Subject: New western spur for our tack range

Hello,

We make tack and want to add a steel western riding spur with a rowel, for ranch and trail riders. We expect to sell 6,000 pairs a year, so 12,000 spurs. One pattern must fit either foot.

It sits on the ledge above the boot heel. At that height our boots have a back of 32 mm radius. The sides then flare 8 degrees each, to 3 1/2 in (88.9 mm) at 80 mm forward of the back. Hold that opening within 2 mm. Riders expect the trade's 1 in (25.4 mm) band height.

The straps exist already: leather 4 to 5 mm thick, with slit ends made for round button heads of 13 to 16 mm. The leather runs 12 mm past the middle of the button. The pull rises from the spur, leaning 12 degrees toward the toe. The strap's attachment must fold outward at least 90 degrees, to let the boot in. No fixing may stand proud on the boot side, where it would scuff the leather.

The wheel's tips should reach 50 to 65 mm behind the band and never hang below its lower edge. The wheel must turn freely when dry and gritty, and have no edge sharper than 0.3 mm radius where it meets the horse.

Nothing may bend permanently under 150 N on the wheel, from behind or from the side, or under 150 N of strap pull on each side. One spur should weigh no more than 260 g. It lives in sweat, rain and mud, and must not rust or flake.

We need a works cost under $30 a pair. Three people do all our assembly and finishing, so there is no time for fitting by hand.

Regards,
Purchasing

# The design

**What the boot, the horse and the bench ask**

The boot fixes the inside of the heel band: a 32 mm radius at the back, 80 mm of depth and 88.9 mm between the arm tips. An 81 mm flank radius joins the heel curve to the straight, flared arms. The band is 25.4 mm high. I make the spur symmetrical, so that one pattern serves both feet.

There are three load cases: 150 N forward on the wheel, 150 N sideways near its tip, and 150 N of strap pull on each side. The sideways knock is the hard one, because it bends the cheeks of the wheel's fork across their thin way.

At 240 working days, 12,000 spurs a year is 50 a day. Three people at 7.5 hours give at most 27 minutes of labour for each spur, less whatever their other work takes. That figure and the cost aim steer the layout.

**One casting, or a band with a shank joined on**

I could bend the band from strip and weld a forged shank to it. The sideways knock then puts 150 N × 55 mm = 8,250 N·mm through that weld, which must also be dressed and polished by hand. The strap hinges would need machining in both arms as well. An investment casting gives band, shank and hinge recesses in one piece, so I choose that, in the casting grade of 304 stainless. It needs no plating that could flake.

The band is 3.5 mm thick. The hinge needs seats 1.2 mm deep in its outer face, which leaves 2.3 mm. I want at least 1.8 mm for the metal to fill; a 2.5 mm band would leave only 1.3 mm.

**Keeping the wheel up**

A straight shank at half the band's height would put a 29 mm wheel 14.5 − 12.7 = 1.8 mm below the band. So the shank rises in a swan neck, and the wheel's axis sits 21.5 mm above the lower edge. The lowest tip is then 7 mm clear. The tips reach 56 mm behind the band.

The shank ends in a fork 12 mm across, with a 3.5 mm slot and two cheeks of 4.25 mm. From the loaded tip to the slot's floor is 31.5 mm, and the neck there is about 8 mm deep. If both cheeks share the bending, the stress is 150 × 31.5 / (2 × 8 × 4.25² / 6) = 98 MPa, against a yield of about 205 MPa. A 9 mm fork with the same slot would see 234 MPa. The cheeks share only because the pin has a head on each side and ties them together. One cheek alone would be close to yield.

The slot is too deep and narrow to cast, so it is sawn. An 80 mm saw leaves a curved floor, 18 mm from the pin at its nearest, and the wheel clears it by 3.5 mm. The saw's teeth are rounded 0.5 mm at their corners, which spares the cheeks a sharp inner corner at the root. The pin hole goes through both cheeks in one pass. The casting's gate sits on the heavy root of the shank, and its stub comes off in the same set-up.

Left as sawn, the slot's edges could cut a finger or the horse, and the final buff comes when the wheel is already in the way. So the bare body is tumbled after sawing, before the hangers are welded on, until these edges have a 0.4 mm radius; the handling comes out of the 27 minutes.

**A wheel that rolls**

Six points, 7.3 mm wide, leave deep gaps between them; ten of that width would be only about 3 mm tall on this diameter. The wheel is 3 mm stainless strip, pierced and blanked. Bent sideways at its root, a point sees 150 × 7.2 / (7.3 × 3² / 6) = 99 MPa; 2 mm strip would see about 220 MPa. The points' corners have a 1 mm radius, and tumbling rounds the edges to 0.4 mm.

The bore is 4.4 mm on a 4 mm pin, and there is 0.5 mm of play in all between the cheeks. This looseness lets grit out, and the wheel needs no oil. A stainless pin could gall on a dry stainless wheel, so the pin is nickel silver. Its shear stress is only 150 / (2 × 12.6) = 6 MPa.

**A strap button that folds away**

A button fixed to the arm cannot fold, so each button sits on a hinged plate, the hanger. Cast lugs with a cross pin would do for the hinge, but each pair needs a long hole drilled at its own compound angle: two more set-ups for every spur. Instead, a wire staple bridges a notch in the arm, and its ends are welded into the cast seat. I don't take the ends through the band. The rear one lies 3.7 mm below the top edge, so a 4.1 mm hole would leave under 1.7 mm of metal, and the tails would show on the boot side.

The notch lets the hanger's barrel sink into the arm. The hanger's outer face ends up 0.1 mm outside the band's outer face, and its back 1.6 mm short of the band's inner face. The notch is 17.5 mm wide for a 16 mm hanger, so its sides hold the barrel endwise. The hinge is tilted 12 degrees to suit the strap.

The staple is 4 mm stainless wire. With the pull spread over the 16 mm barrel and the ends 26 mm apart, the bending moment is 75 × 13 − 75 × 4 = 675 N·mm, or 107 MPa. A 3 mm wire would see 255 MPa.

The hanger is 2 mm strip, countersunk, curled and parted in a progressive die. With the pull at mid-neck, the plate sees about 150 × 4.5 / ((16 − 7) × 2² / 6) = 113 MPa across its 7 mm countersink. The button sits 18 mm above the hinge. The barrel takes 4.15 mm of that, which leaves 13.8 mm for the 12 mm of leather.

The button is headed from stainless wire: a 14 mm head, and a neck 6.5 mm thick and 7 mm long for leather up to 5 mm. Its tenon is riveted into the countersink and dressed flush. The 4 mm head puts the balance of an upright hanger outside the hinge, away from the boot's path; whether that overcomes the hinge's friction is to be tested.

**Building it in the time allowed**

Nothing is bought finished; wire and strip come in as stock.

1. Rivet each button into its hanger.
2. Push a straight staple through the barrel, and turn in both its ends with one stroke of a die.
3. Tumble the sawn body, then clamp each set into its seat and TIG weld round the ends from outside.
4. Pickle, polish and passivate, before the nickel silver goes in.
5. Fit the wheel and the pin, and form the pin's second head on an orbital riveter. A depth stop keeps the cheeks from pinching the wheel.
6. Buff, and check that all three pivots are free.

**Check against the brief**

- Boot fit: met as drawn, with 88.9 mm of opening and the boot's own curve. Gauge the 2 mm tolerance after welding.
- Band height: met, 25.4 mm.
- Either foot: met, by symmetry.
- Reach: met, 56 mm. Wheel above the lower edge: met, by 7 mm.
- Free wheel: the play is there; running in grit is to be tested.
- Edges on the horse: met, 0.4 mm or more on the wheel and round the fork's slot.
- Loads: the sections worked out above stay below yield. The band itself, the welds and the sharing between the cheeks are to be tested.
- Strap: met, with a 14 mm head and 2 mm to spare on 5 mm leather.
- Folding outward: met, about 158 degrees, where the button meets the band.
- Smooth boot side: met; the tenons are flush and the welds are outside.
- Mass: met, about 230 g.
- Flaking: met, with no coating anywhere. Rust: the metals are chosen for it, but the welds and crevices are to be tested in salt sweat.
- Cost: not costed. The single casting, the blanked and headed small pieces and the one machining set-up serve it.
- Labour: at most 27 minutes available, not yet timed. Before release, the steps must be timed and the three people's other work taken off.

Two weak spots stay open. The notch goes right through the arm, so a hanger that is knocked inward with no boot in place falls to 95 degrees, and the rider must flip it out. Purchasing has yet to say whether riders can be asked to; if not, the notch needs a stop cast behind the hanger, and the hinge must sit further out, as the 1.6 mm there is less than the 1.8 mm I want for the metal to fill. The rear end of each seat comes within 1 mm of the band's top edge, so the welder has little metal there. If trial welds melt that edge, the hinge must sit lower.

design.py (build123d, millimetres) builds the pieces and their assembly, and ends with product, the parts list, where each made piece names the folder of its shop programs. Its other words: bodies: what moves as one, the first standing still; joins: how the copies of a body hold; joints: a tree, each at 0 in the pose drawn; holds_by: the pair that keeps a setting, or hand, or load; lifted: off the floor for this move; stops: copies that meet at the end of a range; order: each copy with the way it comes from, and how far; show: about six seconds of the product at work; set: formed after fitting; yearly: how many are made in a year; spec: the ratings, loads, sizes and flows of such a product.

FILE: design.py
"""Western riding spur with a six-point rowel and swinging strap buttons."""
from math import cos, radians, sin

from build123d import *


# Heel band. The arm tips are at x = 0, the heel lies toward +x.
BAND_H = 25.4
BAND_T = 3.5
OPENING = 88.9  # fits a 3 1/2 in western boot heel
DEPTH = 80  # from the arm tips to the inside of the heel
HEEL_R = 32
SPLAY = 8  # each arm opens by this angle
FLANK_TURN = 27  # of the arc between arm and heel
TIP_R = 3
EDGE_R = 0.8
TUMBLED_R = 0.4  # on the edges of notches, fork slot, rowel, hangers and buttons

# Shank: its side outline as (x, z)
SHANK_W = 12  # across the fork, whose cheeks bear a sideways knock on the rowel
ROOT_R = 9
BELLY_R = 1.3  # one radius all along, which leaves the pin's heads a flat seat
CREST = [(DEPTH + 1, BAND_H), (89.5, 24), (99, 27), (112, 30.5), (122.5, 28), (131, 22.5)]
BELLY = [(126, 15.5), (119, 20.5), (111.5, 22.5), (104, 19.5), (95, 10.5), (85, 0)]
NOSE_R, CHIN_R = 1.2, 2.5
PIVOT_X, PIVOT_Z = 125, 21.5
SLOT_W = 3.5
SLOT_REACH = 18  # from the pin to the slot's floor
SAW_D = 80  # the floor keeps the slitting saw's curve
SAW_R = 0.5  # on the corners of its teeth

# Rowel and its pin
ROWEL_D = 29
ROWEL_T = 3
POINTS = 6
POINT_W = 7.3
POINT_R = 1
GULLET_R = 0.6
ROWEL_TURN = 9
ROWEL_BORE = 4.4
PIN_D = 4
PIN_HOLE = 4.1
PIN_HEAD_D, PIN_HEAD_H, PIN_HEAD_R = 5.5, 1.3, 0.9

# Hinge: a wire staple bridges a slanted notch in each arm, and is welded into a shallow seat in its outer face
HINGE_ALONG = 22  # from the arm's tip
HINGE_Z = 19
HINGE_TILT = 12
NOTCH_W = 17.5
NOTCH_FLOOR = 4.6  # below the bar's axis
NOTCH_R = 0.5
MOUTH_R = 1.2
WIRE_D = 4
STAPLE_SPAN = 26  # between the centres of its domed ends
STAPLE_R, STAPLE_BEND = 5, 45  # the ends are turned in so far
SEAT_R, SEAT_DEPTH = 4, 1.2  # a round trough, which centres the ends and takes their welds
SWING_IN, SWING_OUT = 95, 158.5  # the hanger meets the notch's floor; the button meets the band

# Hanger and button
HANGER_W = 16
HANGER_T = 2
HANGER_H = 26  # above the bar's axis
ARCH_R = 20
CORNER_R = 2.5
BARREL_BORE = WIRE_D + 0.3
CURL = 295
BUTTON_AT = 18
BUTTON_D = 14
BUTTON_H, BUTTON_RIM = 4, 0.8
NECK_D, NECK_L = 6.5, 7  # takes the slit end of a leather spur strap
TENON_D = 5  # before it is peened
TENON_HOLE = TENON_D + 0.2
SINK_D = 7  # the tenon is peened flush into this countersink

HEEL_X = DEPTH - HEEL_R
FLANK_R = HEEL_R + (OPENING / 2 * cos(radians(SPLAY)) - HEEL_X * sin(radians(SPLAY)) - HEEL_R) / (1 - cos(radians(FLANK_TURN)))
BAR_L = STAPLE_SPAN - 2 * STAPLE_R * sin(radians(STAPLE_BEND))
HINGE_OUT = WIRE_D / 2 - SEAT_DEPTH + STAPLE_R * (1 - cos(radians(STAPLE_BEND)))  # of the bar's axis from the band's outer face
PLATE_BACK = BARREL_BORE / 2 + HANGER_T  # from the bar's axis to the hanger's inner face


def arm_plane(side):
    """The outer face of an arm (side -1 or 1), from its tip's lower corner: z points outward, y up."""
    outward = Vector(sin(radians(SPLAY)), side * cos(radians(SPLAY)), 0)
    return Plane(Vector(0, side * OPENING / 2, 0) + outward * BAND_T, Vector(0, 0, 1).cross(outward), outward)


def hinge_plane(side):
    """At the middle of a staple's bar: x along the bar, y up the hanger, z outward."""
    return Plane(arm_plane(side).location * Location((-side * HINGE_ALONG, HINGE_Z, HINGE_OUT), (0, 0, -side * HINGE_TILT)))


def boot_line(offset_by):
    """Half of the band's plan, that far outside the boot."""
    heel = CenterArc((HEEL_X, 0), HEEL_R + offset_by, 0, 90 - SPLAY - FLANK_TURN)
    flank = JernArc(heel @ 1, heel % 1, FLANK_R + offset_by, FLANK_TURN)
    return Line(flank @ 1, (offset_by * sin(radians(SPLAY)), OPENING / 2 + offset_by * cos(radians(SPLAY))))


def notch_outline(side):
    """The notch for a hanger, in the middle of the arm's thickness; it runs out above the band."""
    with BuildSketch() as notch:
        with Locations(Location((-side * HINGE_ALONG, HINGE_Z), -side * HINGE_TILT)), Locations((0, -NOTCH_FLOOR)):
            RectangleRounded(NOTCH_W, BAND_H, NOTCH_R, align=(Align.CENTER, Align.MIN))
        with Locations((-side * HINGE_ALONG, BAND_H + 0.2)):
            Rectangle(2 * NOTCH_W, BAND_H, align=(Align.CENTER, Align.MIN))
        fillet(vertices().filter_by_position(Axis.Y, BAND_H, BAND_H + 1).sort_by(Axis.X)[1:3], MOUTH_R)
    return arm_plane(side).offset(-BAND_T / 2) * notch.sketch


def seat(side):
    """The trough for a staple."""
    with BuildPart() as trough:
        with BuildSketch():
            SlotCenterToCenter(STAPLE_SPAN, 2 * SEAT_R)
            split(bisect_by=Plane.XZ)
        revolve(axis=Axis.X)
    return hinge_plane(side).offset(SEAT_R - SEAT_DEPTH - HINGE_OUT) * trough.part


def saw_cut():
    """The slitting saw's disc, as deep in the fork as it goes."""
    with BuildPart() as saw:
        Cylinder(SAW_D / 2, SLOT_W)
        fillet(edges().filter_by(GeomType.CIRCLE), SAW_R)
    return Plane.XZ.shift_origin((PIVOT_X - SLOT_REACH + SAW_D / 2, 0, PIVOT_Z)) * saw.part


def sharp_edges(part, angle=20):
    """The edges at which two faces turn by more than that angle."""
    def is_sharp(edge):
        normals = [face.normal_at(edge @ 0.5) for face in part.faces() if edge in face.edges()]
        return normals[0].get_angle(normals[-1]) > angle
    return part.edges().filter_by(is_sharp)


def make_casting():
    """Heel band and shank, as cast in one."""
    end = CREST[-1][0] + 1
    with BuildPart() as casting:
        with BuildSketch():
            with BuildLine():
                inner, outer = boot_line(0), boot_line(BAND_T)
                Line(inner @ 1, outer @ 1)
                Line((DEPTH, 0), (DEPTH + BAND_T, 0))
            make_face()
            with Locations((DEPTH + 1, 0)):
                Rectangle(end - DEPTH, SHANK_W / 2, align=Align.MIN)
            fillet(vertices().filter_by_position(Axis.Y, 1, SHANK_W).sort_by(Axis.X)[0], ROOT_R)
            mirror(about=Plane.XZ)
        extrude(amount=2 * BAND_H)
        with BuildSketch(Plane.XZ.offset(-OPENING)):
            with BuildLine():
                Spline(CREST, tangents=[(1, 0), (1, -0.8)])
                Line(CREST[-1], BELLY[0])
                Spline(BELLY)
                Polyline(BELLY[-1], (-1, 0), (-1, BAND_H), CREST[0])
            make_face()
            fillet(vertices().sort_by_distance(BELLY[0])[0], CHIN_R)
        extrude(amount=2 * OPENING, mode=Mode.INTERSECT)
        fillet(edges().filter_by_position(Axis.X, -1, 1).filter_by(lambda e: e.length < BAND_T + 0.1), TIP_R)
        belly = faces().sort_by_distance((BELLY[3][0], 0, BELLY[3][1]))[0]
        fillet(belly.edges().filter_by(Axis.Y, reverse=True), BELLY_R)
        fillet(edges().filter_by(Axis.Y).sort_by(Axis.X)[-1], NOSE_R)
        fillet(sharp_edges(casting.part), EDGE_R)
        for side in (-1, 1):  # the notches run straight across the spur, the way the die's slides draw
            extrude(Pos(0, -side * BAND_T) * notch_outline(side), amount=2 * BAND_T, dir=(0, side, 0), mode=Mode.SUBTRACT)
            add(seat(side), mode=Mode.SUBTRACT)
    return casting.part


def make_body():
    """The casting with its fork slit and drilled, and the edges of its notches and slot tumbled."""
    with BuildPart() as body:
        add(make_casting())
        fillet(sharp_edges(body.part, 60), TUMBLED_R)
        add(saw_cut(), mode=Mode.SUBTRACT)
        slot_edges = sharp_edges(body.part).filter_by_position(Axis.X, PIVOT_X - SLOT_REACH - 1, PIVOT_X + SLOT_REACH)
        fillet(slot_edges.filter_by_position(Axis.Y, -SLOT_W, SLOT_W), TUMBLED_R)
        with Locations(Plane.XZ.shift_origin((PIVOT_X, 0, PIVOT_Z)).offset(SHANK_W / 2)):
            Hole(PIN_HOLE / 2, SHANK_W)
    return body.part


def rowel_outline():
    with BuildSketch() as star:
        with PolarLocations(0, POINTS):
            Rectangle(ROWEL_D, POINT_W, align=(Align.MIN, Align.CENTER))
        Circle(ROWEL_D / 2, mode=Mode.INTERSECT)
        fillet(vertices().filter_by(lambda v: Vector(v).length > ROWEL_D / 2 - 0.1 and abs(v.Y) > 0.1), POINT_R)
        fillet(vertices().sort_by_distance((0, 0, 0))[:POINTS], GULLET_R)
    return star.sketch


def make_rowel():
    with BuildPart() as rowel:
        extrude(rowel_outline(), amount=ROWEL_T / 2, both=True)
        fillet(edges().filter_by(Axis.Z, reverse=True), TUMBLED_R)
        Hole(ROWEL_BORE / 2)
    return rowel.part


def make_rowel_pin():
    """As riveted: the far head is upset like the near one."""
    with BuildPart() as pin:
        with Locations((0, 0, SHANK_W / 2)):
            Cylinder(PIN_HEAD_D / 2, PIN_HEAD_H, align=(Align.CENTER, Align.CENTER, Align.MIN))
        fillet(edges().sort_by(Axis.Z)[-1], PIN_HEAD_R)
        mirror(about=Plane.XY)  # far head
        Cylinder(PIN_D / 2, SHANK_W)
    return pin.part


def make_staple():
    """The bar lies along x; its ends turn toward -z, into the band."""
    with BuildPart() as staple:
        with BuildLine(Plane.XZ):
            bar = Line((0, 0), (BAR_L / 2, 0))
            JernArc(bar @ 1, bar % 1, STAPLE_R, -STAPLE_BEND)
        with BuildSketch(Plane.YZ):
            Circle(WIRE_D / 2)
        sweep()
        with Locations(faces().filter_by(GeomType.PLANE).sort_by(Axis.X)[-1]):
            Sphere(WIRE_D / 2, 0, align=None)
        mirror(about=Plane.YZ)
    return staple.part


def plate_outline():
    """The hanger's flat part, from the start of its curl up."""
    with BuildSketch() as plate:
        Rectangle(HANGER_W, HANGER_H - ARCH_R, align=(Align.CENTER, Align.MIN))
        with Locations((0, HANGER_H - ARCH_R)):
            Circle(ARCH_R)
        Rectangle(HANGER_W, 2 * HANGER_H, align=(Align.CENTER, Align.MIN), mode=Mode.INTERSECT)
        fillet(vertices().sort_by(Axis.Y)[-2:], CORNER_R)
    return plate.sketch


def make_hanger():
    """The barrel's axis is x; it curls toward +z, the button's side."""
    with BuildPart() as hanger:
        extrude(Plane.XY.offset(-PLATE_BACK) * plate_outline(), amount=HANGER_T)
        fillet(edges().filter_by(Axis.Z, reverse=True).filter_by_position(Axis.Y, 1, HANGER_H), TUMBLED_R)
        revolve(faces().sort_by(Axis.Y)[0], Axis((0, 0, 0), (-1, 0, 0)), CURL)
        with Locations(Plane((0, BUTTON_AT, -PLATE_BACK), z_dir=(0, 0, -1))):
            CounterSinkHole(TENON_HOLE / 2, SINK_D / 2, HANGER_T, 90)
    return hanger.part


def make_button():
    """As riveted, with its shoulder at z = 0: the tenon has swollen to fill hole and countersink."""
    sink = (SINK_D - TENON_HOLE) / 2
    with BuildPart() as button:
        with BuildSketch(Plane.XZ):
            with BuildLine():
                stem = Polyline((0, NECK_L + BUTTON_H), (0, -HANGER_T), (SINK_D / 2, -HANGER_T), (TENON_HOLE / 2, sink - HANGER_T), (TENON_HOLE / 2, 0),
                                (NECK_D / 2, 0), (NECK_D / 2, NECK_L), (BUTTON_D / 2, NECK_L), (BUTTON_D / 2, NECK_L + BUTTON_RIM))
                TangentArc(stem @ 0, stem @ 1, tangent=(1, 0))
            make_face()
            fillet(vertices().filter_by_position(Axis.Y, NECK_L, NECK_L + BUTTON_RIM), TUMBLED_R)
        revolve()
    return button.part


near, far = hinge_plane(-1), hinge_plane(1)
pivot = Plane.XZ.shift_origin((PIVOT_X, 0, PIVOT_Z))
on_hanger = Location((0, BUTTON_AT, -BARREL_BORE / 2))

if __name__ == "__main__":
    staple, hanger, button = make_staple(), make_hanger(), make_button()
    assembly = Compound(children=[
        Location((0, 0, 0)) * make_body(),  # Body-1
        pivot.location * Rotation(0, 0, ROWEL_TURN) * make_rowel(),  # Rowel-1
        pivot.location * make_rowel_pin(),  # Rowel pin-1
        *[hinge.location * staple for hinge in (near, far)],  # Staple
        *[hinge.location * hanger for hinge in (near, far)],  # Hanger
        *[hinge.location * on_hanger * button for hinge in (near, far)],  # Button
    ])

STEEL = {"material": "stainless steel 304", "finish": "stainless steel"}
HANGERS = (("near", 1, near), ("far", 2, far))
product = {
    "name": "Western riding spur",
    "yearly": 12000,
    "pieces": {
        "Body": {"folder": "body", **STEEL},  # CF8, the casting grade of 304
        "Rowel": {"folder": "rowel", **STEEL},
        "Rowel pin": {"folder": "rowel_pin", "set": True, "material": "nickel silver", "finish": "nickel silver"},  # a warmer white, and does not gall
        "Staple": {"folder": "staple", "set": True, **STEEL},
        "Hanger": {"folder": "hanger", **STEEL},
        "Button": {"folder": "button", "set": True, **STEEL},
    },
    "bodies": {
        "frame": ["Body-1", "Rowel pin-1", "Staple-1", "Staple-2"],
        "rowel": ["Rowel-1"],
        **{f"{name} hanger": [f"Hanger-{n}", f"Button-{n}"] for name, n, _ in HANGERS},
    },
    "joins": [
        ["Rowel pin-1", "Body-1", "stake"],  # orbitally riveted: too light a force to swell the stem or close the fork
        *[[f"Button-{n}", f"Hanger-{n}", "stake"] for n in (1, 2)],
        *[[f"Staple-{n}", "Body-1", "weld"] for n in (1, 2)],  # TIG from outside, round each end; the beads in the seats are left out
    ],
    "joints": [
        {"name": "rowel", "type": "hinge", "on": "frame", "moves": "rowel", "at": pivot.origin, "axis": pivot.z_dir},
        # The hangers swing free; strap and boot keep them upright. Worn on a boot, they can hang below the band.
        *[{"name": f"{name} swing", "type": "hinge", "on": "frame", "moves": f"{name} hanger", "at": hinge.origin, "axis": hinge.x_dir,
           "range": [-SWING_IN, SWING_OUT], "holds_by": "hand", "lifted": True} for name, _, hinge in HANGERS],
    ],
    "stops": [{"joint": f"{name} swing", "at": angle, "between": [f"{piece}-{n}", "Body-1"]}
              for name, n, _ in HANGERS for angle, piece in ((-SWING_IN, "Hanger"), (SWING_OUT, "Button"))],
    "order": [
        # Each staple goes through its hanger's barrel straight, and has its ends turned in there.
        *[{"group": f"{name} swinger", "steps": [
            {"put": [f"Hanger-{n}"]},
            {"put": [f"Button-{n}"], "from": hinge.z_dir, "travel": 15},
            {"put": [f"Staple-{n}"], "from": hinge.x_dir, "travel": 35}]} for name, n, hinge in HANGERS],
        {"put": ["Body-1"]},
        *[{"put": [f"@{name} swinger"], "from": hinge.z_dir, "travel": 20} for name, _, hinge in HANGERS],
        {"put": ["Rowel-1"], "from": [1, 0, 0], "travel": 30},
        {"put": ["Rowel pin-1"], "from": pivot.z_dir, "travel": 20},
    ],
    "show": [
        {"move": {"near swing": 110, "far swing": 110}, "seconds": 1.5},
        {"move": {"near swing": 0, "far swing": 0}, "seconds": 1.5},
        {"move": {"rowel": 720}, "seconds": 3, "steady": True},
    ],
    "spec": {
        "size": [140, 113, 45],
        "grams": 230,
        "loads": [
            {"on": "Rowel-1", "newtons": 150, "way": [-1, 0, 0]},
            {"on": "Rowel-1", "newtons": 150, "way": [0, 1, 0], "at": [PIVOT_X + ROWEL_D / 2 - 1, 0, PIVOT_Z]},
            *[{"on": f"Button-{n}", "newtons": 150, "way": hinge.y_dir} for _, n, hinge in HANGERS],  # the strap's pull
        ],
    },
}
